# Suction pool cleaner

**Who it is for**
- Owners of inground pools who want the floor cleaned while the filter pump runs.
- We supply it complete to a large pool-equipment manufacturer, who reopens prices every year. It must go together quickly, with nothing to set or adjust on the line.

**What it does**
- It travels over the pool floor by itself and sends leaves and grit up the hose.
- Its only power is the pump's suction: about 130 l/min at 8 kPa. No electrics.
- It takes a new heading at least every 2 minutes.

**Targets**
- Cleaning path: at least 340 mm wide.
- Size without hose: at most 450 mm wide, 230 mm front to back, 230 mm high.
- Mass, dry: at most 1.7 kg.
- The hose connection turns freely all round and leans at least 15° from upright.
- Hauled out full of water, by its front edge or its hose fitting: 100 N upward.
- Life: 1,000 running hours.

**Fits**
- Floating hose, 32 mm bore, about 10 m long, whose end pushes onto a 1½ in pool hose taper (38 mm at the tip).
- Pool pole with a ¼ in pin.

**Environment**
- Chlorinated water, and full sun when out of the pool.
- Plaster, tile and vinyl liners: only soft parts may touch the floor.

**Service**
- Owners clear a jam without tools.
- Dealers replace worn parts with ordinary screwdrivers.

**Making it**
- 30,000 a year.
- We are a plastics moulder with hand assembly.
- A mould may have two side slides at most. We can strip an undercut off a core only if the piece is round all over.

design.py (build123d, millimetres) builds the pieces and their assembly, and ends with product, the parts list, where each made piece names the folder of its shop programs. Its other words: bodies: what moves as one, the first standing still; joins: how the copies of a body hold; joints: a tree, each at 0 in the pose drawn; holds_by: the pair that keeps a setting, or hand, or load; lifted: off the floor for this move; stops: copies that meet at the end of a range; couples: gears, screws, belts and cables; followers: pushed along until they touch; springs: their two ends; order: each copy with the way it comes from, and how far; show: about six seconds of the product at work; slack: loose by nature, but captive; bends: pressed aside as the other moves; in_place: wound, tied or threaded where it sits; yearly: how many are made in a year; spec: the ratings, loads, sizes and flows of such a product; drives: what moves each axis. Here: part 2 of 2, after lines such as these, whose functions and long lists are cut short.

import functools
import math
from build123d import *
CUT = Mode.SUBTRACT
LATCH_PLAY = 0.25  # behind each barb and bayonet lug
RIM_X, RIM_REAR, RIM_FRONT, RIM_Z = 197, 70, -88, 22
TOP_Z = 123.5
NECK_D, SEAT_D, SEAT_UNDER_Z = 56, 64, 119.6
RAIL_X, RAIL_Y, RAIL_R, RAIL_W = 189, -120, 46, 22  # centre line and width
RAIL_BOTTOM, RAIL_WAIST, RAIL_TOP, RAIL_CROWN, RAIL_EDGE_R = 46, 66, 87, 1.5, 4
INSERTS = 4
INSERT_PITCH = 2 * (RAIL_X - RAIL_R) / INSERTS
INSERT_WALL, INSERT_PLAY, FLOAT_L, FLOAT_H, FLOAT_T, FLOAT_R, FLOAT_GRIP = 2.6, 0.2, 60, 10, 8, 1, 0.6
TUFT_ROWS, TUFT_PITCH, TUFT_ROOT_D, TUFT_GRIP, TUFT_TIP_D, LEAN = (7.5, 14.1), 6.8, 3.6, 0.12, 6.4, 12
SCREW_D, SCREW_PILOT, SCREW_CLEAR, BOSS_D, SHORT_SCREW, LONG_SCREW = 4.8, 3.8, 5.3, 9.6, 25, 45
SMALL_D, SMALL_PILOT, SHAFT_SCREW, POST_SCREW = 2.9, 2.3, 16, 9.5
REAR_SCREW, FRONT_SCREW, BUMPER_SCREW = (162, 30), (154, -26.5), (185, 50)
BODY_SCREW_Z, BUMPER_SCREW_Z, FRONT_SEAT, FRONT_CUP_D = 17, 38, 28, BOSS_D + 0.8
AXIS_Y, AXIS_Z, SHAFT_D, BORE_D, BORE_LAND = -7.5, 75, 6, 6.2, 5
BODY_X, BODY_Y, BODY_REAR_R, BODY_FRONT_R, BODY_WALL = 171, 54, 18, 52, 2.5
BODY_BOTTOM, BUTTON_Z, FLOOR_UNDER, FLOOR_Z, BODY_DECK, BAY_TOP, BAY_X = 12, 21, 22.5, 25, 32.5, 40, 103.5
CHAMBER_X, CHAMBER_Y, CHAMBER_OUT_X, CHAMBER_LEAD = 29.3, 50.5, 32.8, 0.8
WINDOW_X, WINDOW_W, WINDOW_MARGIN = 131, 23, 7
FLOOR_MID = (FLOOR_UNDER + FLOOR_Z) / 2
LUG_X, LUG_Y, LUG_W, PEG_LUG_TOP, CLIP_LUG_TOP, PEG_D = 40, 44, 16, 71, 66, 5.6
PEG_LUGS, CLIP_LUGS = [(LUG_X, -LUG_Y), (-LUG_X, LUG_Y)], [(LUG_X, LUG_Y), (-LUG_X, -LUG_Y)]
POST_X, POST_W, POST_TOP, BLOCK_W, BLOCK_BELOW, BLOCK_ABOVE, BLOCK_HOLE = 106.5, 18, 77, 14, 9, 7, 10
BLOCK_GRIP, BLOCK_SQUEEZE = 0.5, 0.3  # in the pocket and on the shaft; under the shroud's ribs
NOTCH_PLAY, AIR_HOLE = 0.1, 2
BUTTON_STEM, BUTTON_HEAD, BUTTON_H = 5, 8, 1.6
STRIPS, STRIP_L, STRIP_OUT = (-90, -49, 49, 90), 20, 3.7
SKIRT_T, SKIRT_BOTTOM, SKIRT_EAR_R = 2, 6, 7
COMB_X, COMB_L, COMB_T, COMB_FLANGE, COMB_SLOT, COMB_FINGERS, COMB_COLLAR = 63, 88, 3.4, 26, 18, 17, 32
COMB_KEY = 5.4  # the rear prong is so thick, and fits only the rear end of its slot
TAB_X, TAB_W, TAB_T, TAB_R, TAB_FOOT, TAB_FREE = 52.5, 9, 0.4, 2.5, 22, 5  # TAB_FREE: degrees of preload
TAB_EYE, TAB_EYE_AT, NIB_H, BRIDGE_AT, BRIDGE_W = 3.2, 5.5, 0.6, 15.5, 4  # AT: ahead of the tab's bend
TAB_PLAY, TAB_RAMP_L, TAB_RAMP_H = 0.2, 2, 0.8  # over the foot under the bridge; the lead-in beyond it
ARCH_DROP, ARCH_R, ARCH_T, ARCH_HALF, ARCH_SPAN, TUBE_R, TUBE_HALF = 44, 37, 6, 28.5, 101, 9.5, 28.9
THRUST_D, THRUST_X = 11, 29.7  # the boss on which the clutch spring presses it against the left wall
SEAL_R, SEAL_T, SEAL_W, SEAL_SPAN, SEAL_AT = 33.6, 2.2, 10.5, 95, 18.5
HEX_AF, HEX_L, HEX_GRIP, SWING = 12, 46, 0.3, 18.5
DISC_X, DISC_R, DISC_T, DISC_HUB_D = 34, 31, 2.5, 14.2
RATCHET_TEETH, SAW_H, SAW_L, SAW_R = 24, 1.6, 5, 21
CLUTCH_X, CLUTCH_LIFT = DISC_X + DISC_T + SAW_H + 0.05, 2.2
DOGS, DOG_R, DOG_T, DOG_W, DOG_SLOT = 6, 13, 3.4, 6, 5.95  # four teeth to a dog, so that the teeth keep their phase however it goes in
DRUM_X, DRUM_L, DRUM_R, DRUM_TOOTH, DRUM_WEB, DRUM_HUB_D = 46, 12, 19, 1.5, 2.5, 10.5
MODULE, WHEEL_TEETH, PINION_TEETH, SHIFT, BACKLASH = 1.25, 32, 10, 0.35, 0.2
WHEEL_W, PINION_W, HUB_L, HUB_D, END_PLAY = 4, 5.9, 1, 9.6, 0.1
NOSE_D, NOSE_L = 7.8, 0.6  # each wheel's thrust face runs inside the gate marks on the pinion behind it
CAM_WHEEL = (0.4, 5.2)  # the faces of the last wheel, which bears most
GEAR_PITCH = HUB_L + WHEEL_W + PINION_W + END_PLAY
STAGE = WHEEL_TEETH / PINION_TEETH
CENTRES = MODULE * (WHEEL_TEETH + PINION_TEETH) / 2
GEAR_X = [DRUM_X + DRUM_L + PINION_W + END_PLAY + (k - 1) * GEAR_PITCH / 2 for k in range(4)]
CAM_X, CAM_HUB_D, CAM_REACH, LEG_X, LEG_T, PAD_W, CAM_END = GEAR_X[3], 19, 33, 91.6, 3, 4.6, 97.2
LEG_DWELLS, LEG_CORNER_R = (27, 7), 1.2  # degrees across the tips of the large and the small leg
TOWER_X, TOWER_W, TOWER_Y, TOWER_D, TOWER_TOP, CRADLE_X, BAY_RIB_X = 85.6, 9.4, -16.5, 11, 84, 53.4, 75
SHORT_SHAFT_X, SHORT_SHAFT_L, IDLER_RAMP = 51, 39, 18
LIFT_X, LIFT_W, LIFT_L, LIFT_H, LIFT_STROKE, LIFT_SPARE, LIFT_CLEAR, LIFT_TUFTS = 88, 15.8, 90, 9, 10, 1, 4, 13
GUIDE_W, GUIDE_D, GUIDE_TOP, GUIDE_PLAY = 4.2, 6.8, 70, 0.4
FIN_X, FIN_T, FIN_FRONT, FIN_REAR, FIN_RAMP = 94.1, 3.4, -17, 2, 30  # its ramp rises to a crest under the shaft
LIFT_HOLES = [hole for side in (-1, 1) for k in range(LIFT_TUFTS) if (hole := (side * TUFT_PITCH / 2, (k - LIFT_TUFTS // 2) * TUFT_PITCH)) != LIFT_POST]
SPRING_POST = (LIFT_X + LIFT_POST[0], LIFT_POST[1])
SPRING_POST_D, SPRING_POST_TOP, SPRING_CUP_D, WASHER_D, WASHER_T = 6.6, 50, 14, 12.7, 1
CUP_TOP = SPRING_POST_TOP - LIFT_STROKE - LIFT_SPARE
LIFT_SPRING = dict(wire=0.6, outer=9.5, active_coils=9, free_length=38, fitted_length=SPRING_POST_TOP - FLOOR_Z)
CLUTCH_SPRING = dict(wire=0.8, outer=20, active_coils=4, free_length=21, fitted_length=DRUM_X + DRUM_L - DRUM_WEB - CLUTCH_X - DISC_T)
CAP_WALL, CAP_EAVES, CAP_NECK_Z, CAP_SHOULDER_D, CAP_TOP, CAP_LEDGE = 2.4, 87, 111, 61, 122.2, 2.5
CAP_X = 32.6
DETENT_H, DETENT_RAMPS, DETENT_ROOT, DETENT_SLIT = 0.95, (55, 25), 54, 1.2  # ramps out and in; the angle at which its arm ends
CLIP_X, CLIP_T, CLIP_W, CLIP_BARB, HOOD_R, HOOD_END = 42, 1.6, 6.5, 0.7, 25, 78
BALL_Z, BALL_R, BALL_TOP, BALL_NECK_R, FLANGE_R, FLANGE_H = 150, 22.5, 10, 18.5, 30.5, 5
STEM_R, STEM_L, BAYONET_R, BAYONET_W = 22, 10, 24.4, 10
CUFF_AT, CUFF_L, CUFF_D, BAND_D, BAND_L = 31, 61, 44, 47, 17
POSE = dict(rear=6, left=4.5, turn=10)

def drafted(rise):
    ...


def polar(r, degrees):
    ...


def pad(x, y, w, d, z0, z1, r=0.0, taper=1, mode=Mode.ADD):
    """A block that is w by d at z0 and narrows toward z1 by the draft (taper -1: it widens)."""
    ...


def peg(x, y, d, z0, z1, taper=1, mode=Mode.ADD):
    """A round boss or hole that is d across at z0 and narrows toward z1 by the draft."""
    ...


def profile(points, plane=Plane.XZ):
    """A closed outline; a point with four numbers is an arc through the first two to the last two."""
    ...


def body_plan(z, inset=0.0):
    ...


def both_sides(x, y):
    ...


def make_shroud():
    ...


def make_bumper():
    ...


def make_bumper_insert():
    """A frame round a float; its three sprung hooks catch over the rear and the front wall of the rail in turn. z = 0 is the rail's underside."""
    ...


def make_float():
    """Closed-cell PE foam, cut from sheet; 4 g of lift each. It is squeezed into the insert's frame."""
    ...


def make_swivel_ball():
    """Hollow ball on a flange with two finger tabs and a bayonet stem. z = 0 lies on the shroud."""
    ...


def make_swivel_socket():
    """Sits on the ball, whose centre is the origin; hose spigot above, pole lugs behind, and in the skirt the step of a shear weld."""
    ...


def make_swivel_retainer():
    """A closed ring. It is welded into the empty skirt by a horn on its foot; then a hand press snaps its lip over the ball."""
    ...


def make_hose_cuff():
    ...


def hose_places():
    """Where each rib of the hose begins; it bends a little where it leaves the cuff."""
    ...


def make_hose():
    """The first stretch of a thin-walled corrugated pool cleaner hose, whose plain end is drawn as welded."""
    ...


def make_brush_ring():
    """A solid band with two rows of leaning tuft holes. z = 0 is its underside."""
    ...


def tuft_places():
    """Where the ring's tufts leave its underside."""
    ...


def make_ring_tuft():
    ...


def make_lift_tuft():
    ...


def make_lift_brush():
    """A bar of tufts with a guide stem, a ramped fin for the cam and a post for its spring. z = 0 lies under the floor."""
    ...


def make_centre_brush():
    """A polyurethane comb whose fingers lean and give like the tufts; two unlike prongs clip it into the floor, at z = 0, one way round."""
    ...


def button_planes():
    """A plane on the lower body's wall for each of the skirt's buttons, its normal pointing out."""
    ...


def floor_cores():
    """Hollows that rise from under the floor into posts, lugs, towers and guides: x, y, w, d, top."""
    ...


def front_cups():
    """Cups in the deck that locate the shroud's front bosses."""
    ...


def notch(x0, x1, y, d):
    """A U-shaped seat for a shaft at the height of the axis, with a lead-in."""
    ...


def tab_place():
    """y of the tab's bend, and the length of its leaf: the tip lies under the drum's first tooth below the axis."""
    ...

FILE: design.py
def make_lower_body():
    """Chamber, gear bay and shaft posts on a skirted tray. The origin lies on the floor under the long shaft."""
    screws = [(x, y - AXIS_Y) for x, y in (*both_sides(*REAR_SCREW), *both_sides(*FRONT_SCREW))]
    bend, rim = tab_place()[0], drafted(AXIS_Z - FLOOR_MID)
    with BuildPart() as under:
        loft([body_plan(BODY_BOTTOM, BODY_WALL), body_plan(BODY_DECK - BODY_WALL, BODY_WALL + drafted(BODY_DECK - BODY_WALL - BODY_BOTTOM))], ruled=True)
        pad(0, 0, 2 * BAY_X, 3 * BODY_Y, FLOOR_UNDER, BODY_DECK, taper=-1, mode=CUT)
        pad(0, 0, 2 * CHAMBER_OUT_X - 1.4, 3 * BODY_Y, FLOOR_UNDER, BODY_BOTTOM, mode=CUT)
        for x, y in screws:
            peg(x, y, BOSS_D, BODY_SCREW_Z, BODY_DECK, taper=-1, mode=CUT)
        for x, y in front_cups():
            peg(x, y, FRONT_CUP_D + 4, FRONT_SEAT - BODY_WALL, BODY_DECK, taper=-1, mode=CUT)
    with BuildPart() as bays:
        for x, y in both_sides((BAY_X - BODY_WALL + CHAMBER_X) / 2, 0):
            pad(x, y, BAY_X - BODY_WALL - CHAMBER_X, 2 * (BODY_Y - BODY_WALL - 0.3), FLOOR_Z, BAY_TOP + 1, r=3, taper=-1)
    with BuildPart() as body:
        loft([body_plan(BUTTON_Z), body_plan(BODY_DECK, drafted(BODY_DECK - BUTTON_Z))], ruled=True)
        fillet(body.edges().group_by(Axis.Z)[-1], 3.5)
        loft([body_plan(BUTTON_Z), body_plan(BODY_BOTTOM, drafted(BUTTON_Z - BODY_BOTTOM))], ruled=True)
        pad(0, 0, 2 * BAY_X + 0.4, 2 * BODY_Y, BUTTON_Z, BAY_TOP)
        add(bays.part, mode=CUT)
        pad(0, 0, 2 * CHAMBER_OUT_X, 2 * BODY_Y, BUTTON_Z, AXIS_Z, r=5)
        pad(BAY_RIB_X, 0, 1.8, 2 * BODY_Y - 3, FLOOR_MID, BAY_TOP - 2)
        for lugs, top in ((PEG_LUGS, PEG_LUG_TOP), (CLIP_LUGS, CLIP_LUG_TOP)):
            for x, y in lugs:
                pad(x - math.copysign(0.6, x), y, LUG_W + 2.2, LUG_W + 3, FLOOR_MID, top, r=2.5)
        # Shaft posts, braced to the bays' end walls
        for x, y in both_sides(POST_X, 0):
            pad(x, y, POST_W, POST_W, POST_TOP, FLOOR_MID, r=2.5, taper=-1)
            with BuildPart() as brace:
                pad(math.copysign(BAY_X - BODY_WALL / 2, x), 0, BODY_WALL - 0.3, 2 * BODY_Y, BAY_TOP - 1, AXIS_Z)
                extrude(profile([(-36, BAY_TOP - 1), (44, BAY_TOP - 1), (6, AXIS_Z - 12), (-6, AXIS_Z - 12)], Plane.YZ), BODY_X, both=True, mode=Mode.INTERSECT)
        # Cradles of the short shaft; guide tower, spring cup and fin guide of the lift brush; collars of the centre brushes
        pad(CRADLE_X, -CENTRES, TOWER_W, TOWER_D, POST_TOP, FLOOR_MID, r=1.5, taper=-1)
        pad(TOWER_X, -CENTRES + 1, TOWER_W - 0.4, TOWER_D + 2, POST_TOP, FLOOR_MID, r=1.5, taper=-1)
        pad(TOWER_X, TOWER_Y, TOWER_W, TOWER_D, TOWER_TOP, FLOOR_MID, r=1.5, taper=-1)
        peg(*SPRING_POST, SPRING_CUP_D, CUP_TOP, FLOOR_MID, taper=-1)
        pad(FIN_X - 0.2, (FIN_FRONT + FIN_REAR) / 2, FIN_T + 5, FIN_REAR - FIN_FRONT + 5.4, CUP_TOP, FLOOR_MID, r=1.5, taper=-1)
        for x, y in both_sides(COMB_X, 0):
            pad(x, y, COMB_KEY + 3.6, COMB_SLOT + 4, COMB_COLLAR, FLOOR_MID, r=1.5, taper=-1)
        # The tab's foot lies on the floor: it slides under a bridge up to a stop, and its eye snaps over a nib
        pad(TAB_X, bend - BRIDGE_AT, TAB_W + 5, BRIDGE_W, FLOOR_MID, FLOOR_Z + 3)
        pad(TAB_X, bend - TAB_FOOT - 1.2, TAB_W - 2, 2, FLOOR_MID, FLOOR_Z + 1.5)
        eye = bend - TAB_EYE_AT - TAB_EYE / 2 + 0.05
        nib = profile([(eye, FLOOR_MID), (eye + TAB_EYE - 0.3, FLOOR_MID), (eye + TAB_EYE - 0.3, FLOOR_Z), (eye + 0.8, FLOOR_Z + NIB_H), (eye, FLOOR_Z + NIB_H)], Plane.YZ.offset(TAB_X))
        extrude(nib, TAB_EYE / 2 - 0.3, both=True)
        # Stop strips and buttons for the skirt
        with Locations(*[(x, side * (BODY_Y + STRIP_OUT / 2 - 0.5), BUTTON_Z) for x in STRIPS for side in (-1, 1)]):
            Box(STRIP_L, STRIP_OUT + 1, 2 * (RIM_Z - BUTTON_Z))
        neck = SKIRT_T + 0.1
        button = profile([(0, -1), (BUTTON_STEM / 2, -1), (BUTTON_STEM / 2, neck), (BUTTON_HEAD / 2, neck + 0.15), (BUTTON_HEAD / 2, neck + BUTTON_H - 0.6), (BUTTON_HEAD / 2 - 0.6, neck + BUTTON_H - 0.15), (0, neck + BUTTON_H)])
        add([plane * revolve(button, Axis.Z, mode=Mode.PRIVATE) for plane in button_planes()])
        # Hollows
        add(under.part, mode=CUT)
        for top in (AXIS_Z + 1, BODY_BOTTOM - 1):
            pad(0, 0, 2 * CHAMBER_X, 2 * CHAMBER_Y, FLOOR_MID, top, r=2, taper=-1, mode=CUT)
        with BuildSketch(Plane.XY.offset(AXIS_Z - 2 * CHAMBER_LEAD)) as throat:
            RectangleRounded(2 * (CHAMBER_X + rim) - 0.2, 2 * CHAMBER_Y - 5, 2)
        with BuildSketch(Plane.XY.offset(AXIS_Z)) as mouth:
            RectangleRounded(2 * (CHAMBER_X + rim + CHAMBER_LEAD), 2 * CHAMBER_Y - 4, 2)
        loft([throat.sketch, mouth.sketch], ruled=True, mode=CUT)
        for x, y, w, d, top in floor_cores():
            pad(x, y, w, d, FLOOR_UNDER, top, r=1, mode=CUT)
        pad(TOWER_X, TOWER_Y, GUIDE_W + 0.6, GUIDE_D + 0.2, GUIDE_TOP + 2, TOWER_TOP, r=1, taper=-1, mode=CUT)
        for x, y in both_sides(POST_X, 0):
            pad(x, y, BLOCK_W, BLOCK_W, AXIS_Z - BLOCK_BELOW, POST_TOP, r=1, taper=-1, mode=CUT)
            # Air leaves the hollow post by a groove behind the block, and the inner cradle by a hole beside the shaft
            pad(x + math.copysign(BLOCK_W / 2 - 1, x), y, 3.4, 3, AXIS_Z - BLOCK_BELOW - BODY_WALL, POST_TOP, taper=-1, mode=CUT)
        peg(CRADLE_X, -CENTRES - 2, AIR_HOLE, AXIS_Z, AXIS_Z - 6, mode=CUT)
        with BuildSketch(Plane.XY.offset(BODY_DECK)) as windows:
            add(body_plan(0, WINDOW_MARGIN))
            with Locations(*both_sides(WINDOW_X, 0)):
                Rectangle(WINDOW_W, 2 * BODY_Y, mode=Mode.INTERSECT)
            fillet([v for v in windows.vertices() if abs(abs(abs(v.X) - WINDOW_X) - WINDOW_W / 2) < 0.01], 3)
        extrude(amount=-BODY_WALL - 0.5, mode=CUT)
        for x, y in screws:
            peg(x, y, SCREW_CLEAR + 0.2, BODY_SCREW_Z, BODY_DECK, mode=CUT)
        for x, y in front_cups():
            peg(x, y, FRONT_CUP_D, FRONT_SEAT, BODY_DECK, taper=-1, mode=CUT)
        for x, y in PEG_LUGS:
            peg(x, y, PEG_D + 0.6, PEG_LUG_TOP, PEG_LUG_TOP - BODY_WALL - 0.5, mode=CUT)
        for x, y in CLIP_LUGS:
            pad(math.copysign(CLIP_X - 2.4, x), y, 5, CLIP_W + 0.8, CLIP_LUG_TOP - BODY_WALL - 0.5, CLIP_LUG_TOP, taper=-1, mode=CUT)
        notch(-CHAMBER_OUT_X - 1, -CHAMBER_X + 1, 0, SHAFT_D + 1)
        notch(CHAMBER_X - 1, CHAMBER_OUT_X + 1, 0, DISC_HUB_D + 0.8)
        # The posts' notches set the gears' centres; the rubber blocks only keep the shaft in them
        for x, _ in both_sides(POST_X - POST_W / 2, 0):
            notch(x - POST_W / 4, x + POST_W / 4, 0, SHAFT_D + NOTCH_PLAY)
        # The short shaft slides into mesh from the front, down a ramp
        rest = lambda angle, on=0: tuple(c + p + q for c, p, q in zip((-CENTRES, AXIS_Z), polar(SHAFT_D / 2 + 0.02, angle), polar(on, 180 - IDLER_RAMP)))
        cradle = profile([rest(0), (*rest(-45), *rest(-90 - IDLER_RAMP)), rest(-90 - IDLER_RAMP, 6), (-CENTRES - 7, POST_TOP + 1), (rest(0)[0] + 0.4, POST_TOP + 1)], Plane.YZ.offset(SHORT_SHAFT_X - 0.3))
        extrude(cradle, SHORT_SHAFT_L + 2, dir=(1, 0, 0), mode=CUT)
        peg(TOWER_X, -CENTRES, SMALL_PILOT + 0.1, AXIS_Z, AXIS_Z - SHAFT_SCREW + 1.8, mode=CUT)
        # Openings in the floor
        peg(*SPRING_POST, LIFT_SPRING["outer"] + 0.6, FLOOR_Z, SPRING_POST_TOP, taper=-1, mode=CUT)
        peg(*SPRING_POST, SPRING_POST_D + 0.7, FLOOR_UNDER - 0.5, FLOOR_Z + 0.5, mode=CUT)
        for x, y in both_sides(COMB_X, 0):
            pad(x, y, COMB_T + 0.3, COMB_SLOT, FLOOR_UNDER - 0.5, COMB_COLLAR, taper=-1, mode=CUT)
            pad(x, y + COMB_SLOT / 3, COMB_KEY + 0.3, COMB_SLOT / 3, FLOOR_UNDER - 0.5, COMB_COLLAR, taper=-1, mode=CUT)
        # The tab's foot dips under the bridge while it rides over the nib, and a ramp leads its tip back onto the floor
        near, far, roof = bend - BRIDGE_AT + (BRIDGE_W + 1) / 2, bend - BRIDGE_AT - (BRIDGE_W + 1) / 2, FLOOR_Z + TAB_T + TAB_PLAY
        slit = profile([(near, FLOOR_UNDER - 0.5), (near, roof), (far - TAB_RAMP_L, roof), (far - TAB_RAMP_L, FLOOR_Z), (far, FLOOR_Z - TAB_RAMP_H), (far, FLOOR_UNDER - 0.5)], Plane.YZ.offset(TAB_X))
        extrude(slit, (TAB_W + 0.3) / 2, both=True, mode=CUT)
    return body.part


def cap_hood(wall):
    """The cap's funnel from the chamber's rim to the neck; with a wall, the room in it."""
    x, y = CAP_X - wall, BODY_Y - drafted(AXIS_Z - BUTTON_Z) - wall
    neck = CAP_SHOULDER_D + 0.8 - 2 * wall
    with BuildPart() as hood:
        for z, middle, w, d, r in ((0, 0, 2 * x, 2 * y, 4.4 - wall), (CAP_EAVES - AXIS_Z - wall / 2, 0, 2 * x - 0.3, 2 * y - 0.3, 4.4 - wall), (CAP_NECK_Z - AXIS_Z - wall / 2, -AXIS_Y, neck, neck, neck / 2 - 0.6)):
            with BuildSketch(Plane.XY.offset(z)):
                with Locations((0, middle)):
                    RectangleRounded(w, d, r)
        loft(ruled=True)
    return hood.part


def idler_hood(r, x0, x1, low=0.0):
    """A quarter barrel over the idlers."""
    arc = [(y - CENTRES, z) for y, z in (polar(r, a) for a in (178, 131, 84))]
    rear = polar(HOOD_R - CAP_WALL, 84)[0] - CENTRES
    with BuildPart() as barrel:
        extrude(profile([(arc[0][0] - 0.03, low), arc[0], (*arc[1], rear, arc[2][1]), (rear, low)], Plane.YZ.offset(x0)), x1 - x0, dir=(1, 0, 0))
        pad((x0 + x1) / 2, -CENTRES, x1 - x0, 3 * r, low, r + 1, mode=Mode.INTERSECT)
    return barrel.part


CLIP_CATCH = CLIP_LUG_TOP - BODY_WALL - LATCH_PLAY - AXIS_Z


def make_chamber_cap():
    """Closes the chamber, holds the short shaft down and takes the swivel's bayonet. z = 0 lies on the chamber's rim."""
    neck, top, ledge = -AXIS_Y, CAP_TOP - AXIS_Z, CAP_TOP - CAP_LEDGE - AXIS_Z
    tongue = CHAMBER_Y + drafted(AXIS_Z - FLOOR_MID) - 0.9  # two tongues enter the chamber
    shoulder, span = SEAT_UNDER_Z - 0.1 - AXIS_Z, math.degrees(BAYONET_W / BAYONET_R)
    with BuildPart() as cap:
        add(idler_hood(HOOD_R, CHAMBER_X + 0.3, HOOD_END))
        add(idler_hood(HOOD_R - CAP_WALL, CHAMBER_OUT_X - 0.5, HOOD_END + 1, -1), mode=CUT)
        pad(CRADLE_X + 1, -CENTRES - 1.5, 2.8, 6.6, -1, HOOD_R - 1.6, taper=-1)
        extrude(profile([(-CENTRES - SHAFT_D / 2 - 0.5, -1), (-CENTRES - SHAFT_D / 2 - 0.05, 0), (-CENTRES, SHAFT_D / 2 + 0.05, -CENTRES + SHAFT_D / 2 + 0.05, 0), (-CENTRES + SHAFT_D / 2 + 0.05, -1)], Plane.YZ.offset(CRADLE_X)), 4, both=True, mode=CUT)
        add(cap_hood(0))
        peg(0, neck, CAP_SHOULDER_D, CAP_NECK_Z - AXIS_Z - 1, shoulder)
        peg(0, neck, NECK_D, shoulder, top)
        # Two pegs locate it, two clips hold it
        x, y = PEG_LUGS[1]
        pad(x + 0.5, y, LUG_W + 1, LUG_W - 1, 0, 9, r=1.5)
        pad(x, y, LUG_W - 4.4, LUG_W - 5.4, 0, 9 - CAP_WALL, r=1, mode=CUT)
        peg(*PEG_LUGS[0], PEG_D + 0.4, 12, HOOD_R - 4)
        for (x, y), root in zip(PEG_LUGS, (12, 8)):
            peg(x, y, PEG_D + 0.4, root, PEG_LUG_TOP - AXIS_Z - 4)
            peg(x, y, PEG_D - 3.2, PEG_LUG_TOP - AXIS_Z - 4, HOOD_R, taper=-1, mode=CUT)
        with BuildPart(mode=Mode.PRIVATE) as clip:
            extrude(profile([
                (CHAMBER_X + 1.5, 0), (CLIP_X - CLIP_T - 0.2, 0), (CLIP_X - CLIP_T + 0.2, CLIP_CATCH - 3), (CLIP_X - 0.5, CLIP_CATCH - 3), (CLIP_X + CLIP_BARB, CLIP_CATCH - 0.4),
                (CLIP_X + CLIP_BARB, CLIP_CATCH), (CLIP_X, CLIP_CATCH), (CLIP_X - 0.3, 11), (CLIP_X - 2.4, 11), (CLIP_X - 2.9, CAP_WALL), (CHAMBER_X + 1.5, CAP_WALL)],
                Plane.XZ.offset(-LUG_Y)), CLIP_W / 2, both=True)
        add([clip.part, clip.part.rotate(Axis.Z, 180)])
        with BuildPart(mode=CUT):
            add(cap_hood(CAP_WALL))
            for y in (-tongue, tongue):
                pad(0, y + math.copysign(1, y), 2 * CHAMBER_X - 6, 3.5, 0, CAP_EAVES - AXIS_Z + 6, taper=-1, mode=CUT)
        for y in (-tongue, tongue):
            pad(0, y, 2 * CHAMBER_X - 6, 1.5, 0, -2.5)
        peg(0, neck, CAP_SHOULDER_D - 2 * CAP_WALL - 1, CAP_NECK_Z - AXIS_Z - 3, shoulder - CAP_WALL, mode=CUT)
        peg(0, neck, 2 * BAYONET_R + 1.4, shoulder - CAP_WALL - 1, ledge, mode=CUT)
        with BuildSketch(Plane.XY.offset(ledge)):
            with Locations((0, neck)):
                Circle(BAYONET_R + 0.4)
                Rectangle(BAYONET_W + 1.5, 3 * BAYONET_R, mode=Mode.INTERSECT)
                Circle(STEM_R + 0.2)
        extrude(amount=CAP_LEDGE, mode=CUT)
        # Each bayonet lug comes to rest between a stop and a ramped detent, whose spring arm is slit from the ledge
        bayonet, arm, rest = Axis((0, neck, 0), (0, 0, 1)), BAYONET_R + 0.3, neck + BAYONET_W / 2 + 0.05
        ring = lambda r0, r1, z0, z1: profile([(r0, z0), (r1, z0), (r1, z1), (r0, z1)], Plane.XZ.offset(-neck))
        leave, enter = (DETENT_H / math.tan(math.radians(ramp)) for ramp in DETENT_RAMPS)
        with BuildPart(mode=Mode.PRIVATE) as detent:
            revolve(ring(STEM_R + 0.3, arm - 0.1, ledge - DETENT_H, top), bayonet, DETENT_ROOT)
            ramps = profile([(rest, ledge), (rest + leave, ledge - DETENT_H), (rest + leave + 0.5, ledge - DETENT_H), (rest + leave + 0.5 + enter, ledge)], Plane.YZ)
            extrude(ramps, NECK_D, dir=(1, 0, 0), mode=Mode.INTERSECT)
        with BuildPart(mode=Mode.PRIVATE) as slits:
            revolve(ring(arm, arm + DETENT_SLIT, ledge, top).rotate(bayonet, span / 2 - 2.5), bayonet, DETENT_ROOT - span / 2 + 2.5)
            pad(arm - 2, rest - DETENT_SLIT / 2, 4.6, DETENT_SLIT, ledge, top, taper=0)
        for turn in (0, 180):
            revolve(ring(STEM_R + 0.6, BAYONET_R + 1, ledge - 2.4, ledge + 0.5).rotate(bayonet, turn - span / 2 - 8.6), bayonet, 7)
            add(slits.part.rotate(bayonet, turn), mode=CUT)
            add(detent.part.rotate(bayonet, turn))
        for x, d in ((-CHAMBER_X - 1, SHAFT_D + 1), (CHAMBER_X + 1, DISC_HUB_D + 0.8)):
            with Locations((x, 0, 0)):
                Cylinder(d / 2, 6, rotation=(0, 90, 0), mode=CUT)
    return cap.part


def make_skirt():
    """A rubber band with an ear for each button. The origin is the lower body's."""
    top = 2 * BUTTON_Z - RIM_Z
    with BuildPart() as skirt:
        extrude(body_plan(SKIRT_BOTTOM, -SKIRT_T), top - SKIRT_BOTTOM)
        extrude(body_plan(SKIRT_BOTTOM), top - SKIRT_BOTTOM, mode=CUT)
        with BuildSketch(*button_planes()):
            Circle(SKIRT_EAR_R)
        extrude(amount=SKIRT_T)
        with BuildSketch(*button_planes()):
            Circle(BUTTON_STEM / 2)
        extrude(amount=SKIRT_T + 1, both=True, mode=CUT)
    return skirt.part


# ---------------------------------------------------------------- drive; each piece is built along z, which lies along its shaft

ARCH = Axis((ARCH_DROP, 0, 0), (0, 0, 1))


def arch_band(section, start, end, mode=Mode.ADD):
    """Sweeps a section (radius, z) about the arch's centre, between two angles from its crown."""
    outline = profile([(ARCH_DROP - r, z) for r, z in section])
    return revolve(outline.rotate(ARCH, start), ARCH, end - start, mode=mode)


def hexagon(z0, z1, across, mode=Mode.ADD):
    ends = []
    for z, less in ((z0, 0), (z1, 2 * drafted(z1 - z0))):
        with BuildSketch(Plane.XY.offset(z)) as end:
            RegularPolygon((across - less) / 2, 6, major_radius=False, rotation=30)
        ends.append(end.sketch)
    loft(ends, ruled=True, mode=mode)


def make_oscillator():
    """The arch hangs toward +x from its pivot tube; a rebate at each edge takes a seal."""
    lean, inner, keeper = drafted(ARCH_HALF), ARCH_R - ARCH_T, SEAL_R - SEAL_T - 2
    crowned = lambda r: [(r + lean, -ARCH_HALF), (r, 0), (r + lean, ARCH_HALF), (ARCH_R - lean, ARCH_HALF), (ARCH_R, 0), (ARCH_R - lean, -ARCH_HALF)]
    with BuildPart() as arch:
        arch_band(crowned(inner + 0.6), -ARCH_SPAN + 20, ARCH_SPAN - 20)
        for start, end in ((-ARCH_SPAN, 20 - ARCH_SPAN), (ARCH_SPAN - 20, ARCH_SPAN)):
            arch_band(crowned(keeper), start, end)
        for side in (-1, 1):
            peg(0, 0, 2 * TUBE_R, 0, side * TUBE_HALF)
            at = SEAL_AT - 0.6
            arch_band([(SEAL_R - SEAL_T - 0.3, side * at), (SEAL_R + 0.3, side * at), (SEAL_R + 0.45, side * TUBE_HALF), (SEAL_R - SEAL_T - 0.45, side * TUBE_HALF)], -SEAL_SPAN - 1, SEAL_SPAN + 1, CUT)
        with Locations((0, 0, -TUBE_HALF)):
            Cone(THRUST_D / 2, THRUST_D / 2 + 1.5, THRUST_X - TUBE_HALF, align=(Align.CENTER, Align.CENTER, Align.MAX))
        hexagon(TUBE_HALF, TUBE_HALF - HEX_L - 0.5, HEX_AF - HEX_GRIP, CUT)
        Cylinder(BORE_D / 2, 2 * THRUST_X, mode=CUT)
    return arch.part


def make_seal():
    """A C-shaped strip about the origin, open toward +x."""
    lean = drafted(SEAL_W / 2)
    with BuildPart() as seal:
        section = profile([(SEAL_T - SEAL_R - lean, -SEAL_W / 2), (SEAL_T - SEAL_R, 0), (SEAL_T - SEAL_R - lean, SEAL_W / 2), (lean - SEAL_R, SEAL_W / 2), (-SEAL_R, 0), (lean - SEAL_R, -SEAL_W / 2)])
        revolve(section.rotate(Axis.Z, -SEAL_SPAN), Axis.Z, 2 * SEAL_SPAN)
    return seal.part


def bore(start, land, end):
    """A running bore that is true from start to land, and opens by the least draft from there to its end."""
    revolve(profile([(0, start), (BORE_D / 2, start), (BORE_D / 2, land), (BORE_D / 2 + 0.75 * drafted(end - land), end), (0, end)]), Axis.Z, mode=CUT)


def ratchet_face(way):
    """A slotted disc with saw teeth on its face at z = 0; they point along z (way 1) or against it (way -1)."""
    with BuildPart() as tooth:
        with BuildSketch(Plane.YZ.offset(SAW_R)):
            Polygon((-way * 0.02, 0), (-way * 0.02, way * SAW_H), (-way * SAW_L, 0), align=None)
        extrude(amount=DISC_R - SAW_R - 0.3)
    with BuildPart() as face:
        with BuildSketch():
            Circle(DISC_R)
        extrude(amount=-way * DISC_T)
        with PolarLocations(0, RATCHET_TEETH):
            add(tooth.part)
        with BuildSketch():
            with PolarLocations((SAW_R + DISC_R) / 2 + 0.3, RATCHET_TEETH, way * 2.8):
                SlotOverall(DISC_R - SAW_R - 3.5, 1.4)
        extrude(amount=DISC_T, both=True, mode=CUT)
    return face.part


def make_ratchet_disc():
    """The driving half of the ratchet, on a hexagon sleeve that is pressed into the oscillator. z = 0 is its toothed face."""
    hub = TUBE_HALF - DISC_X - DISC_T
    with BuildPart() as disc:
        add(ratchet_face(1))
        peg(0, 0, DISC_HUB_D, -DISC_T, hub)
        hexagon(hub, hub - HEX_L, HEX_AF)
        bore(0, -BORE_LAND, hub - HEX_L)
    return disc.part


def make_ratchet_gear():
    """The driven half of the ratchet; its dogs slide in the drum. z = 0 is its toothed face."""
    reach = DRUM_X + DRUM_L - DRUM_WEB - CLUTCH_LIFT - CLUTCH_X
    with BuildPart() as dog:
        pad(DOG_R, 0, DOG_T, DOG_W, DISC_T, reach, r=0.8)
        chamfer(dog.faces().sort_by(Axis.Z)[-1].edges(), 0.5)
    with BuildPart() as gear:
        add(ratchet_face(-1))
        peg(0, 0, DRUM_HUB_D + 4.2, DISC_T, DISC_T + 5.5)
        with PolarLocations(0, DOGS):
            add(dog.part)
        peg(0, 0, DRUM_HUB_D + 0.3, 0, DISC_T + 5.5, taper=-1, mode=CUT)
    return gear.part


def gear_outline(z, teeth, shift, addendum):
    """Involute teeth of 20 degrees with fully rounded roots, one of them on +x."""
    pitch, angle = MODULE * teeth / 2, math.radians(20)
    base, tip, root = pitch * math.cos(angle), pitch + MODULE * (addendum + shift), pitch - MODULE * (1.25 - shift)
    involute = lambda a: math.tan(a) - a
    thick = MODULE * (math.pi / 2 + 2 * shift * math.tan(angle)) - BACKLASH / 2
    half = lambda r: math.degrees(thick / (2 * pitch) + involute(angle) - involute(math.acos(min(base / r, 1))))
    foot = max(base, root)
    flank, step = foot + 0.4 * (tip - foot), 360 / teeth
    points = [polar(foot, -half(foot))]
    for k in range(teeth):
        at = k * step
        points += [(*polar(flank, at - half(flank)), *polar(tip, at - half(tip))), polar(tip, at + half(tip)),
                   (*polar(flank, at + half(flank)), *polar(foot, at + half(foot))), (*polar(root, at + step / 2), *polar(foot, at + step - half(foot)))]
    return profile(points, Plane.XY.offset(z))


def pinion(z):
    extrude(gear_outline(z, PINION_TEETH, SHIFT, 0.9), PINION_W)


def wheel(back, face):
    """The large wheel with its recessed web and the thrust hub behind it."""
    extrude(gear_outline(back, WHEEL_TEETH, -SHIFT, 1), face - back)
    peg(0, 0, MODULE * (WHEEL_TEETH - 7), back, HUB_L + 1.5, mode=CUT)
    peg(0, 0, HUB_D, NOSE_L, HUB_L + 1.5, taper=-1)
    peg(0, 0, NOSE_D, 0, NOSE_L, taper=-1)


def make_ratchet_drum():
    """Outer teeth for the tab, ribs for the dogs, a seat for the spring and the first pinion."""
    step, hub = 360 / RATCHET_TEETH, DISC_X + DISC_T + END_PLAY - DRUM_X
    with BuildPart() as ribs:
        for side in (-1, 1):
            pad(DOG_R + 0.8, side * (DOG_SLOT / 2 + 0.8), DOG_T + 2.6, 1.6, DRUM_L - DRUM_WEB, 0)
    with BuildPart() as drum:
        for z, less in ((0, 1.6 * drafted(DRUM_L)), (DRUM_L, 0)):
            with BuildSketch(Plane.XY.offset(z)):
                Polygon(*[polar(r - less, 90 + k * step + 2 * less) for k in range(RATCHET_TEETH) for r in (DRUM_R - DRUM_TOOTH, DRUM_R)], align=None)
        loft(ruled=True)
        peg(0, 0, 2 * (DRUM_R - DRUM_TOOTH - 1.9), 0, DRUM_L - DRUM_WEB, mode=CUT)
        with PolarLocations(0, DOGS):
            add(ribs.part)
        peg(0, 0, DRUM_HUB_D, DRUM_L - DRUM_WEB, hub)
        pinion(DRUM_L)
        with BuildSketch(Plane.XY.offset(DRUM_L)):
            with PolarLocations(DOG_R - 0.5, DOGS):
                Rectangle(5, 2.4)
        extrude(amount=-DRUM_WEB, mode=CUT)
        bore(DRUM_L + PINION_W, DRUM_L, hub)
    return drum.part


def make_compound_gear():
    with BuildPart() as gear:
        wheel(HUB_L, HUB_L + WHEEL_W)
        pinion(HUB_L + WHEEL_W)
        Cylinder(BORE_D / 2, 2 * GEAR_PITCH, mode=CUT)
    return gear.part


def cam_throat(reach):
    """The gap between the cam's wheel and its legs, which widens outward by the draft."""
    face, legs, lean = CAM_WHEEL[1], LEG_X - CAM_X, drafted(reach)
    return profile([(0, face), (reach, face - lean), (reach, legs + lean), (0, legs), (-reach, legs + lean), (-reach, face - lean)], Plane.YZ)


def make_cam():
    """The last wheel, and two unequal legs along y whose pads press the lift brush down."""
    face, legs = CAM_WHEEL[1], LEG_X - CAM_X
    with BuildPart() as cam:
        wheel(*CAM_WHEEL)
        for middle, dwell in zip((90, -90), LEG_DWELLS):
            tip = lambda r, way: polar(r, middle + way * dwell / 2)
            root = lambda way: polar(CAM_HUB_D / 2 - 1, middle + way * 90)
            with BuildSketch(Plane.XY.offset(legs)) as leg:
                add(profile([root(-1), tip(CAM_REACH, -1), (*tip(CAM_REACH, 0), *tip(CAM_REACH, 1)), root(1)], Plane.XY))
                fillet(leg.vertices().sort_by_distance((0, 0, 0))[2:], LEG_CORNER_R)
            extrude(amount=LEG_T)
            with BuildSketch(Plane.XY.offset(legs)):
                add(leg.sketch_local)
                Circle(CAM_REACH - 3, mode=CUT)
            extrude(amount=PAD_W)
        extrude(cam_throat(CAM_REACH + 1), CAM_REACH, both=True, mode=CUT)
        with Locations((0, 0, face - 1)):
            Cylinder(CAM_HUB_D / 2, legs + LEG_T - face + 1, align=(Align.CENTER, Align.CENTER, Align.MIN))
        peg(0, 0, HUB_D + 1, legs + LEG_T, CAM_END - CAM_X)
        chamfer(cam.faces().sort_by(Axis.Z)[-1].edges(), 0.8)
        core = profile([(HUB_D / 2 + 0.1, HUB_L), (CAM_HUB_D / 2 - 2, HUB_L), (CAM_HUB_D / 2 - 2.2, legs), (HUB_D / 2 + 0.3, legs)])
        revolve(core, Axis.Z, mode=CUT)
        bore(0, BORE_LAND, CAM_END - CAM_X)
    return cam.part


LONG_SHAFT_L = 2 * (POST_X - BLOCK_W / 2 + BLOCK_HOLE)
SHAFT_CHAMFER = 0.5
CROSS_HOLE_D, CROSS_HOLE_AT = SMALL_D + 0.2, TOWER_X - SHORT_SHAFT_X


def make_long_shaft():
    with BuildPart() as shaft:
        Cylinder(SHAFT_D / 2, LONG_SHAFT_L, align=(Align.CENTER, Align.CENTER, Align.MIN))
        chamfer(shaft.edges().filter_by(GeomType.CIRCLE), SHAFT_CHAMFER)
    return shaft.part


def make_short_shaft():
    with BuildPart() as shaft:
        Cylinder(SHAFT_D / 2, SHORT_SHAFT_L, align=(Align.CENTER, Align.CENTER, Align.MIN))
        chamfer(shaft.edges().filter_by(GeomType.CIRCLE), SHAFT_CHAMFER)
        with Locations((0, 0, CROSS_HOLE_AT)):
            Cylinder(CROSS_HOLE_D / 2, 2 * SHAFT_D, rotation=(0, 90, 0), mode=CUT)
    return shaft.part


def make_shaft_block():
    """Rubber; its stepped hole opens at z = 0 and stops the shaft endwise."""
    with BuildPart() as block:
        with Locations(((BLOCK_BELOW - BLOCK_ABOVE) / 2, 0, BLOCK_W / 2)):
            Box(BLOCK_BELOW + BLOCK_ABOVE, BLOCK_W + BLOCK_GRIP, BLOCK_W)
        fillet(block.edges(), 1.2)
        revolve(profile([(0, -1), (SHAFT_D / 2 + 1.4, -1), ((SHAFT_D - BLOCK_GRIP) / 2, 0.6), ((SHAFT_D - BLOCK_GRIP) / 2, BLOCK_HOLE), (1.2, BLOCK_HOLE), (1.2, BLOCK_W + 1), (0, BLOCK_W + 1)]), Axis.Z, mode=CUT)
    return block.part


def make_ratchet_tab():
    """An upright leaf on a long foot with an eye for the floor's nib. The origin is the start of the bend."""
    outer = TAB_R + TAB_T
    top = outer + tab_place()[1]
    bend = lambda r: (polar(r, -45)[0], outer + polar(r, -45)[1])
    with BuildPart() as tab:
        side = profile([(-TAB_FOOT, 0), (0, 0), (*bend(outer), outer, outer), (outer, top), (TAB_R, top), (TAB_R, outer), (*bend(TAB_R), 0, TAB_T), (-TAB_FOOT, TAB_T)], Plane.YZ)
        extrude(side, TAB_W / 2, both=True)
        with Locations((0, -TAB_EYE_AT)):
            Box(TAB_EYE, TAB_EYE, 4 * TAB_T, mode=CUT)
    return tab.part


def coil(wire, outer, fitted_length, **_):
    with BuildPart() as spring:
        with BuildSketch():
            Circle(outer / 2)
            Circle(outer / 2 - wire, mode=CUT)
        extrude(amount=fitted_length)
    return spring.part


def make_clutch_spring():
    return coil(**CLUTCH_SPRING)


def make_lift_spring():
    return coil(**LIFT_SPRING)


def make_screw(d, length):
    """A cross-recessed pan head self-tapper."""
    head, high = 0.95 * d, 0.83 * d
    with BuildPart() as screw:
        revolve(profile([(0, -length), (0.1 * d, -length), (d / 2, 0.8 * d - length), (d / 2, 0), (head, 0), (head, 0.48 * d), (0.64 * d, high), (0, high)]), Axis.Z)
        for turn in (0, 90):
            extrude(profile([(-0.45 * d, high), (0, 0.25 * d), (0.45 * d, high)]).rotate(Axis.Z, turn), 0.09 * d, both=True, mode=CUT)
    return screw.part


def make_washer():
    with BuildPart() as washer:
        with BuildSketch():
            Circle(WASHER_D / 2)
            Circle(SMALL_D / 2 + 0.15, mode=CUT)
        extrude(amount=WASHER_T)
    return washer.part


# ---------------------------------------------------------------- places

BODY = Location((0, AXIS_Y, 0))
SOCKET = Location((0, 0, BALL_Z)) * Rot(-POSE["rear"], -POSE["left"], 0) * Rot(0, 0, POSE["turn"])
CUFF = SOCKET * Location((0, 0, CUFF_AT))
HOSE = CUFF * Location((0, 0, CUFF_L - BAND_L + 1), (0, 0, -60))
INSERT_PLACES = [Location(((k - (INSERTS - 1) / 2) * INSERT_PITCH, RAIL_Y, RAIL_BOTTOM)) for k in range(INSERTS)]
UP = Rot(180, 0, 0)


def on_shaft(x, y=0.0):
    return BODY * Location((x, y, AXIS_Z), (0, 90, 0))


if __name__ == "__main__":
    insert, comb, seal, gear, block = make_bumper_insert(), make_centre_brush(), make_seal(), make_compound_gear(), make_shaft_block()
    ring_tuft, lift_tuft, foam = make_ring_tuft(), make_lift_tuft(), make_float()
    long_screw, short_screw = make_screw(SCREW_D, LONG_SCREW), make_screw(SCREW_D, SHORT_SCREW)

    assembly = Compound(children=[
        Location() * make_shroud(),  # Shroud-1
        Location() * make_bumper(),  # Bumper-1
        *[place * insert for place in INSERT_PLACES],  # Bumper insert
        *[place * Location((0, FLOAT_T / 2, (FLOAT_H - FLOAT_GRIP) / 2), (90, 0, 0)) * foam for place in INSERT_PLACES],  # Float
        Location((0, 0, RIM_Z)) * make_brush_ring(),  # Brush ring-1
        *[Location((x, y, RIM_Z)) * ring_tuft for x, y in tuft_places()],  # Ring tuft
        BODY * make_lower_body(),  # Lower body-1
        BODY * make_skirt(),  # Skirt-1
        BODY * Location((0, 0, AXIS_Z)) * make_chamber_cap(),  # Chamber cap-1
        *[BODY * Location((x, y, FLOOR_UNDER)) * comb for x, y in both_sides(COMB_X, 0)],  # Centre brush
        BODY * Location((TAB_X, tab_place()[0], FLOOR_Z)) * make_ratchet_tab(),  # Ratchet tab-1
        on_shaft(-LONG_SHAFT_L / 2) * make_long_shaft(),  # Long shaft-1
        *[BODY * Rot(0, 0, turn) * Location((POST_X - BLOCK_W / 2, 0, AXIS_Z), (0, 90, 0)) * block for turn in (180, 0)],  # Shaft block
        on_shaft(0) * make_oscillator(),  # Oscillator-1
        *[on_shaft(side * (SEAL_AT + SEAL_W / 2)) * Location((ARCH_DROP, 0, 0)) * seal for side in (-1, 1)],  # Seal
        on_shaft(DISC_X + DISC_T) * make_ratchet_disc(),  # Ratchet disc-1
        on_shaft(CLUTCH_X) * make_ratchet_gear(),  # Ratchet gear-1
        on_shaft(CLUTCH_X + DISC_T) * make_clutch_spring(),  # Clutch spring-1
        on_shaft(DRUM_X) * make_ratchet_drum(),  # Ratchet drum-1
        on_shaft(SHORT_SHAFT_X, y=-CENTRES) * make_short_shaft(),  # Short shaft-1
        *[on_shaft(x, y) * gear for x, y in zip(GEAR_X, (-CENTRES, 0, -CENTRES))],  # Compound gear
        on_shaft(CAM_X) * make_cam(),  # Cam-1
        BODY * Location((LIFT_X, 0, FLOOR_UNDER)) * make_lift_brush(),  # Lift brush-1
        *[BODY * Location((LIFT_X + x, y, FLOOR_UNDER - LIFT_H)) * lift_tuft for x, y in LIFT_HOLES],  # Lift tuft
        BODY * Location((*SPRING_POST, FLOOR_Z)) * make_lift_spring(),  # Lift spring-1
        BODY * Location((*SPRING_POST, SPRING_POST_TOP)) * make_washer(),  # Spring washer-1
        BODY * Location((*SPRING_POST, SPRING_POST_TOP + WASHER_T)) * make_screw(SMALL_D, POST_SCREW),  # Post screw-1
        BODY * Location((TOWER_X, -CENTRES, AXIS_Z + SHAFT_D / 2)) * make_screw(SMALL_D, SHAFT_SCREW),  # Shaft screw-1
        *[Location((x, y, BODY_SCREW_Z)) * UP * long_screw for x, y in both_sides(*REAR_SCREW)],  # Long screw
        *[Location((x, y, BODY_SCREW_Z)) * UP * short_screw for x, y in both_sides(*FRONT_SCREW)],  # Short screw
        *[Location((x, y, BUMPER_SCREW_Z)) * UP * short_screw for x, y in both_sides(*BUMPER_SCREW)],  # Short screw
        Location((0, 0, TOP_Z)) * make_swivel_ball(),  # Swivel ball-1
        SOCKET * make_swivel_socket(),  # Swivel socket-1
        SOCKET * make_swivel_retainer(),  # Swivel retainer-1
        CUFF * make_hose_cuff(),  # Hose cuff-1
        HOSE * make_hose(),  # Hose-1
    ])


def copies(name, count):
    return [f"{name}-{k + 1}" for k in range(count)]


def made(name, material, finish, **more):
    return {name: {"folder": name.lower().replace(" ", "_"), "material": material, "finish": finish, **more}}


def shaft_hinge(name, y=0.0, x=0.0, **more):
    return {"name": name, "type": "hinge", "on": "head", "moves": name, "at": [x, AXIS_Y + y, AXIS_Z], "axis": [1, 0, 0], **more}


def put(names, way, travel, **more):
    return {"put": names if isinstance(names, list) else [names], "from": list(way), "travel": travel, **more}


PALE, GREY, WHITE, BLACK, SLATE = "#b9c0bd plastic", "#8b8d8f plastic", "#eeebe2 plastic", "black plastic", "#4a5a6e plastic"
ACETAL, STAINLESS = "acetal (POM)", "stainless steel 316"
RING_TUFTS, LIFT_BRISTLES = copies("Ring tuft", len(tuft_places())), copies("Lift tuft", len(LIFT_HOLES))
ABOVE, BELOW, RIGHT, LEFT = (0, 0, 1), (0, 0, -1), (1, 0, 0), (-1, 0, 0)
HOSE_AXIS = list(Plane(SOCKET).z_dir)
STROKES = 500  # a minute
STROKE = 2 * 360 / RATCHET_TEETH  # degrees of the drum for one stroke of the oscillator
CAM_TURN = 360 * STAGE ** 4  # degrees of the drum for one turn of the cam

product = {
    "name": "Suction pool cleaner",
    "yearly": 30000,
    "pieces": {
        **made("Shroud", "ASA", PALE), **made("Bumper", "PP", GREY), **made("Bumper insert", "PP", GREY), **made("Float", "foam", WHITE),
        **made("Brush ring", "PP", WHITE), **made("Lower body", "ABS", WHITE), **made("Chamber cap", "ABS", WHITE),
        **made("Skirt", "rubber EPDM", "#d9cba8 rubber"), **made("Centre brush", "TPU", BLACK), **made("Lift brush", "PP", WHITE),
        **made("Oscillator", "TPU", "#efe3c4 plastic"), **made("Seal", ACETAL, "white plastic"),
        **made("Ratchet disc", ACETAL, SLATE), **made("Ratchet gear", ACETAL, BLACK), **made("Ratchet drum", ACETAL, "#8fa3bd plastic"),
        **made("Compound gear", ACETAL, SLATE), **made("Cam", ACETAL, SLATE),
        **made("Long shaft", STAINLESS, "stainless steel"), **made("Short shaft", STAINLESS, "stainless steel"),
        **made("Shaft block", "rubber EPDM", "black rubber"),
        **made("Ratchet tab", "stainless spring steel 301", "stainless steel", flexible=True),
        **made("Clutch spring", "stainless steel 304", "stainless steel"), **made("Lift spring", "stainless steel 304", "stainless steel"),
        **made("Swivel ball", "ASA", BLACK), **made("Swivel socket", ACETAL, BLACK), **made("Swivel retainer", ACETAL, BLACK),
        **made("Hose cuff", "LDPE", GREY),
        # Some 10 m of hose follow, with the vacuum regulator that must always be fitted at their far end; only the first stretch is drawn
        "Hose": {"bought": "corrugated pool cleaner hose 1 1/4 in (32 bore, 41.2 over the ribs, plain end 41.5)", "material": "LDPE", "finish": "#858789 plastic", "grams": 35},
        # The filament is bought; the tufting machine folds, staples and trims each tuft in its hole
        "Ring tuft": {"bought": "nylon brush filament 0.4, stapled tuft 30 long", "material": "PA6", "finish": BLACK, "grams": 0.2},
        "Lift tuft": {"bought": "nylon brush filament 0.4, stapled tuft 17 long", "material": "PA6", "finish": BLACK, "grams": 0.12},
        "Long screw": {"bought": f"TAPPING {SCREW_D}x{LONG_SCREW}", "material": STAINLESS, "finish": "stainless steel"},
        "Short screw": {"bought": f"TAPPING {SCREW_D}x{SHORT_SCREW}", "material": STAINLESS, "finish": "stainless steel"},
        "Shaft screw": {"bought": f"TAPPING {SMALL_D}x{SHAFT_SCREW}", "material": STAINLESS, "finish": "stainless steel"},
        "Post screw": {"bought": f"TAPPING {SMALL_D}x{POST_SCREW}", "material": STAINLESS, "finish": "stainless steel"},
        "Spring washer": {"bought": "stainless fender washer #4 x 1/2 in (3.2 x 12.7 x 1)", "material": STAINLESS, "finish": "stainless steel", "grams": 0.8},
    },
    "bodies": {
        "head": ["Shroud-1", "Lower body-1"],
        "oscillator": ["Oscillator-1", "Ratchet disc-1"],
        "left seal": ["Seal-1"], "right seal": ["Seal-2"],
        "drum": ["Ratchet drum-1", "Clutch spring-1"], "clutch": ["Ratchet gear-1"],
        "first idler": ["Compound gear-1"], "middle gear": ["Compound gear-2"], "second idler": ["Compound gear-3"], "cam": ["Cam-1"],
        "lift": ["Lift brush-1", "Spring washer-1", "Post screw-1", *LIFT_BRISTLES],
        "swivel": ["Swivel socket-1", "Swivel retainer-1", "Hose cuff-1", "Hose-1"],
    },
    "joins": [
        # Each tuft is held by a stainless staple that bites into the wall of its hole
        *([name, "Brush ring-1", "press"] for name in RING_TUFTS), *([name, "Lift brush-1", "press"] for name in LIFT_BRISTLES),
        *([name, "Bumper-1", "snap"] for name in copies("Bumper insert", INSERTS)),
        *([name, insert, "press"] for name, insert in zip(copies("Float", INSERTS), copies("Bumper insert", INSERTS))),
        ["Brush ring-1", "Shroud-1", "press"],
        *([name, "Lower body-1", "snap"] for name in ("Centre brush-1", "Centre brush-2", "Chamber cap-1", "Ratchet tab-1")),
        *([name, other, "press"] for name in copies("Shaft block", 2) for other in ("Lower body-1", "Long shaft-1")),
        ["Ratchet disc-1", "Oscillator-1", "press"],  # the hexagon carries the torque, and the clutch spring holds it home
        ["Swivel ball-1", "Chamber cap-1", "snap"],  # a quarter-turn bayonet, of which only the detent snaps
        ["Swivel retainer-1", "Swivel socket-1", "weld"],  # ultrasonic, 300 mm2 of seam, before the ball goes in
        ["Swivel retainer-1", "Swivel ball-1", "snap"],  # the lip passes the ball's widest line, and then runs free under it
        ["Hose cuff-1", "Swivel socket-1", "press"],  # a taper that is pushed on by hand until 0.4 tight; drawn just seated
        ["Hose-1", "Hose cuff-1", "weld"],  # spin-welded along the hose's plain end, which melts down by 0.3: 1500 mm2 of seam
    ],
    "joints": [
        shaft_hinge("oscillator", range=[-SWING, SWING]),
        *({"name": f"{side} seal", "type": "slide", "on": "oscillator", "moves": f"{side} seal", "at": [way * (SEAL_AT + SEAL_W / 2), AXIS_Y, AXIS_Z - ARCH_DROP + SEAL_R],
           "axis": [way, 0, 0], "range": [-0.6, 0.3], "holds_by": "load"} for side, way in (("left", -1), ("right", 1))),
        shaft_hinge("drum", x=DRUM_X), shaft_hinge("first idler", -CENTRES, GEAR_X[0]), shaft_hinge("middle gear", x=GEAR_X[1]),
        shaft_hinge("second idler", -CENTRES, GEAR_X[2]), shaft_hinge("cam", x=CAM_X),
        {"name": "clutch", "type": "slide", "on": "drum", "moves": "clutch", "at": [CLUTCH_X, AXIS_Y, AXIS_Z], "axis": [1, 0, 0], "range": [0, CLUTCH_LIFT]},
        # Nobody lifts the head: the brush goes 6 below the bristles and tips it up on that side itself
        {"name": "lift", "type": "slide", "on": "head", "moves": "lift", "at": [TOWER_X, AXIS_Y + TOWER_Y, FLOOR_Z], "axis": [0, 0, -1], "range": [0, LIFT_STROKE + LIFT_SPARE], "lifted": True},
        # The swivel spins all round and leans 17 degrees from upright, to where its retainer meets the ball's neck.
        # Nothing in it keeps a setting; the floating hose holds it up
        {"name": "swivel", "type": "ball", "on": "head", "moves": "swivel", "at": [0, 0, BALL_Z], "axis": HOSE_AXIS, "slack": True},
    ],
    # The only motor is the water: 8 kPa at the hose draw 130 l a minute. The even pressure across the arch acts through its pivot and turns nothing.
    # The ratchet takes 0.02 N m back and the tab 0.015 forward; a lift adds 0.01, which is 0.8 N m at the cam and 40 N on its tooth.
    # Of the 37 degrees of a stroke, 1.3 are play in the dogs and 30 step the drum two teeth. Four meshes of 32 : 10 turn the cam once
    # in 151 s, in which the lift brush is on the floor for 20 s and for 12 s, and the head travels for the other 119 s.
    # Flooded, the head weighs 120 g, which act at y = 29, well inside its bristles (y = -76 to 67).
    "drives": [{"joint": "oscillator", "by": ["Lower body-1", "Oscillator-1"], "rated": 0.07, "peak": 0.14, "speed": round(4 * SWING * STROKES / 60)}],
    "stops": [
        *({"joint": "oscillator", "at": at, "between": ["Oscillator-1", "Lower body-1"]} for at in (-SWING, SWING)),
        {"joint": "lift", "at": 0, "between": ["Lift brush-1", "Lower body-1"]},
        {"joint": "lift", "at": LIFT_STROKE + LIFT_SPARE, "between": ["Spring washer-1", "Lower body-1"]},
        {"joint": "clutch", "at": CLUTCH_LIFT, "between": ["Ratchet gear-1", "Ratchet drum-1"]},
    ],
    "couples": [
        {"follows": "first idler", "drive": "drum", "ratio": -1 / STAGE, "between": ["Compound gear-1", "Ratchet drum-1"]},
        {"follows": "middle gear", "drive": "first idler", "ratio": -1 / STAGE, "between": ["Compound gear-2", "Compound gear-1"]},
        {"follows": "second idler", "drive": "middle gear", "ratio": -1 / STAGE, "between": ["Compound gear-3", "Compound gear-2"]},
        {"follows": "cam", "drive": "second idler", "ratio": -1 / STAGE, "between": ["Cam-1", "Compound gear-3"]},
    ],
    "followers": [
        # It rides up the teeth's 18 degree backs on the return stroke only; going forward their square flanks lock and turn the drum
        {"joint": "clutch", "between": ["Ratchet gear-1", "Ratchet disc-1"], "toward": -1},
        {"joint": "lift", "between": ["Lift brush-1", "Cam-1"], "toward": -1},
    ],
    "bends": [["Ratchet tab-1", "Ratchet drum-1"]],
    "springs": [
        {"copy": "Clutch spring-1", "from": ["clutch", [CLUTCH_X + DISC_T, AXIS_Y, AXIS_Z]], "to": ["drum", [DRUM_X + DRUM_L - DRUM_WEB, AXIS_Y, AXIS_Z]]},
        {"copy": "Lift spring-1", "from": ["head", [SPRING_POST[0], SPRING_POST[1] + AXIS_Y, FLOOR_Z]], "to": ["lift", [SPRING_POST[0], SPRING_POST[1] + AXIS_Y, SPRING_POST_TOP]]},
    ],
    "order": [
        {"group": "lift brush", "steps": [{"put": ["Lift brush-1"]}, put(LIFT_BRISTLES, BELOW, 8)]},
        {"group": "idlers", "steps": [{"put": ["Short shaft-1"]}, put("Compound gear-3", LEFT, 35), put("Compound gear-1", LEFT, 25)]},
        {"group": "oscillator", "steps": [{"put": ["Oscillator-1"]}, put("Seal-1", LEFT, 15), put("Seal-2", RIGHT, 15), put("Ratchet disc-1", RIGHT, 55)]},
        {"group": "drive", "steps": [
            {"put": ["Long shaft-1"]}, put("@oscillator", RIGHT, 145), put("Ratchet gear-1", RIGHT, 80), put("Clutch spring-1", RIGHT, 75), put("Ratchet drum-1", RIGHT, 80),
            put("Compound gear-2", RIGHT, 50), put("Cam-1", RIGHT, 40), put("Shaft block-1", LEFT, 15), put("Shaft block-2", RIGHT, 15)]},
        {"group": "ring", "steps": [{"put": ["Brush ring-1"]}, put(RING_TUFTS, (0, *polar(1, LEAN - 90)), 8)]},
        *({"group": f"insert {k}", "steps": [{"put": [f"Bumper insert-{k}"]}, put(f"Float-{k}", (0, -1, 0), 15)]} for k in range(1, INSERTS + 1)),
        {"group": "top", "steps": [
            {"put": ["Bumper-1"]}, *(put(f"@insert {k}", BELOW, 48) for k in range(1, INSERTS + 1)), put("Shroud-1", BELOW, 90),
            put(["Short screw-3", "Short screw-4"], BELOW, 45), put("@ring", BELOW, 15)]},
        {"group": "socket", "steps": [{"put": ["Swivel retainer-1"]}, put("Swivel socket-1", HOSE_AXIS, 12)]},
        {"group": "swivel", "steps": [{"put": ["Swivel ball-1"]}, put("@socket", HOSE_AXIS, 30)]},
        {"group": "hose", "steps": [{"put": ["Hose cuff-1"]}, put("Hose-1", HOSE_AXIS, 20)]},
        {"put": ["Lower body-1"]},
        {"put": ["Ratchet tab-1"], "path": [[0, 10, 0], [0, 0, 60]]},
        put(copies("Centre brush", 2), BELOW, 25),
        put("@lift brush", BELOW, 50), put("Lift spring-1", ABOVE, 60), put("Spring washer-1", ABOVE, 35), put("Post screw-1", ABOVE, 45),
        put("@drive", ABOVE, 70),
        {"put": ["@idlers"], "path": [[0, *polar(4, 180 - IDLER_RAMP)], [0, *polar(35, 110)]]}, put("Shaft screw-1", ABOVE, 25),
        put("Chamber cap-1", ABOVE, 50),
        {"put": ["Skirt-1"], "in_place": "opened"},  # a closed band, stretched round the body and buttoned on
        put("@top", ABOVE, 130),
        put([*copies("Long screw", 2), "Short screw-1", "Short screw-2"], BELOW, 65),
        put("@swivel", ABOVE, 20, turn={"at": [0, 0, TOP_Z], "axis": [0, 0, 1], "angle": 90}),
        put("@hose", HOSE_AXIS, 35),
    ],
    "show": [
        {"move": {"oscillator": -STROKE / 2}, "seconds": 0.2},
        *(step for k in range(1, 5) for step in ({"move": {"oscillator": STROKE / 2, "drum": k * STROKE}, "seconds": 0.2}, {"move": {"oscillator": -STROKE / 2}, "seconds": 0.2})),
        {"move": {"oscillator": SWING, "drum": CAM_TURN / 4, "swivel.tilt": 9, "swivel.turn": 60}, "seconds": 1.4},
        {"move": {"oscillator": -SWING, "drum": CAM_TURN / 2, "swivel.tilt": 0, "swivel.lean": 9, "swivel.turn": 180}, "seconds": 1.4},
        {"move": {"oscillator": 0, "drum": CAM_TURN, "swivel.lean": 0, "swivel.turn": 0}, "seconds": 1.6},
    ],
    "spec": {
        "size": [400, 200, None], "grams": 1500,
        # It is hauled out of the pool, full of water, by its bumper or its swivel
        "loads": [{"on": "Bumper-1", "newtons": 100, "way": list(ABOVE), "at": [0, RAIL_Y, RAIL_WAIST]}, {"on": "Swivel socket-1", "newtons": 100, "way": list(ABOVE)}],
        # The pressure is suction, and the head lies under water: a few percent of the flow leak in at shaft, cap and swivel
        "flows": [{"of": "water", "bar": 0.08, "in": [0, AXIS_Y, BODY_BOTTOM + 3], "out": list((HOSE * hose_places()[-2]).position), "bore": 10}],
    },
}
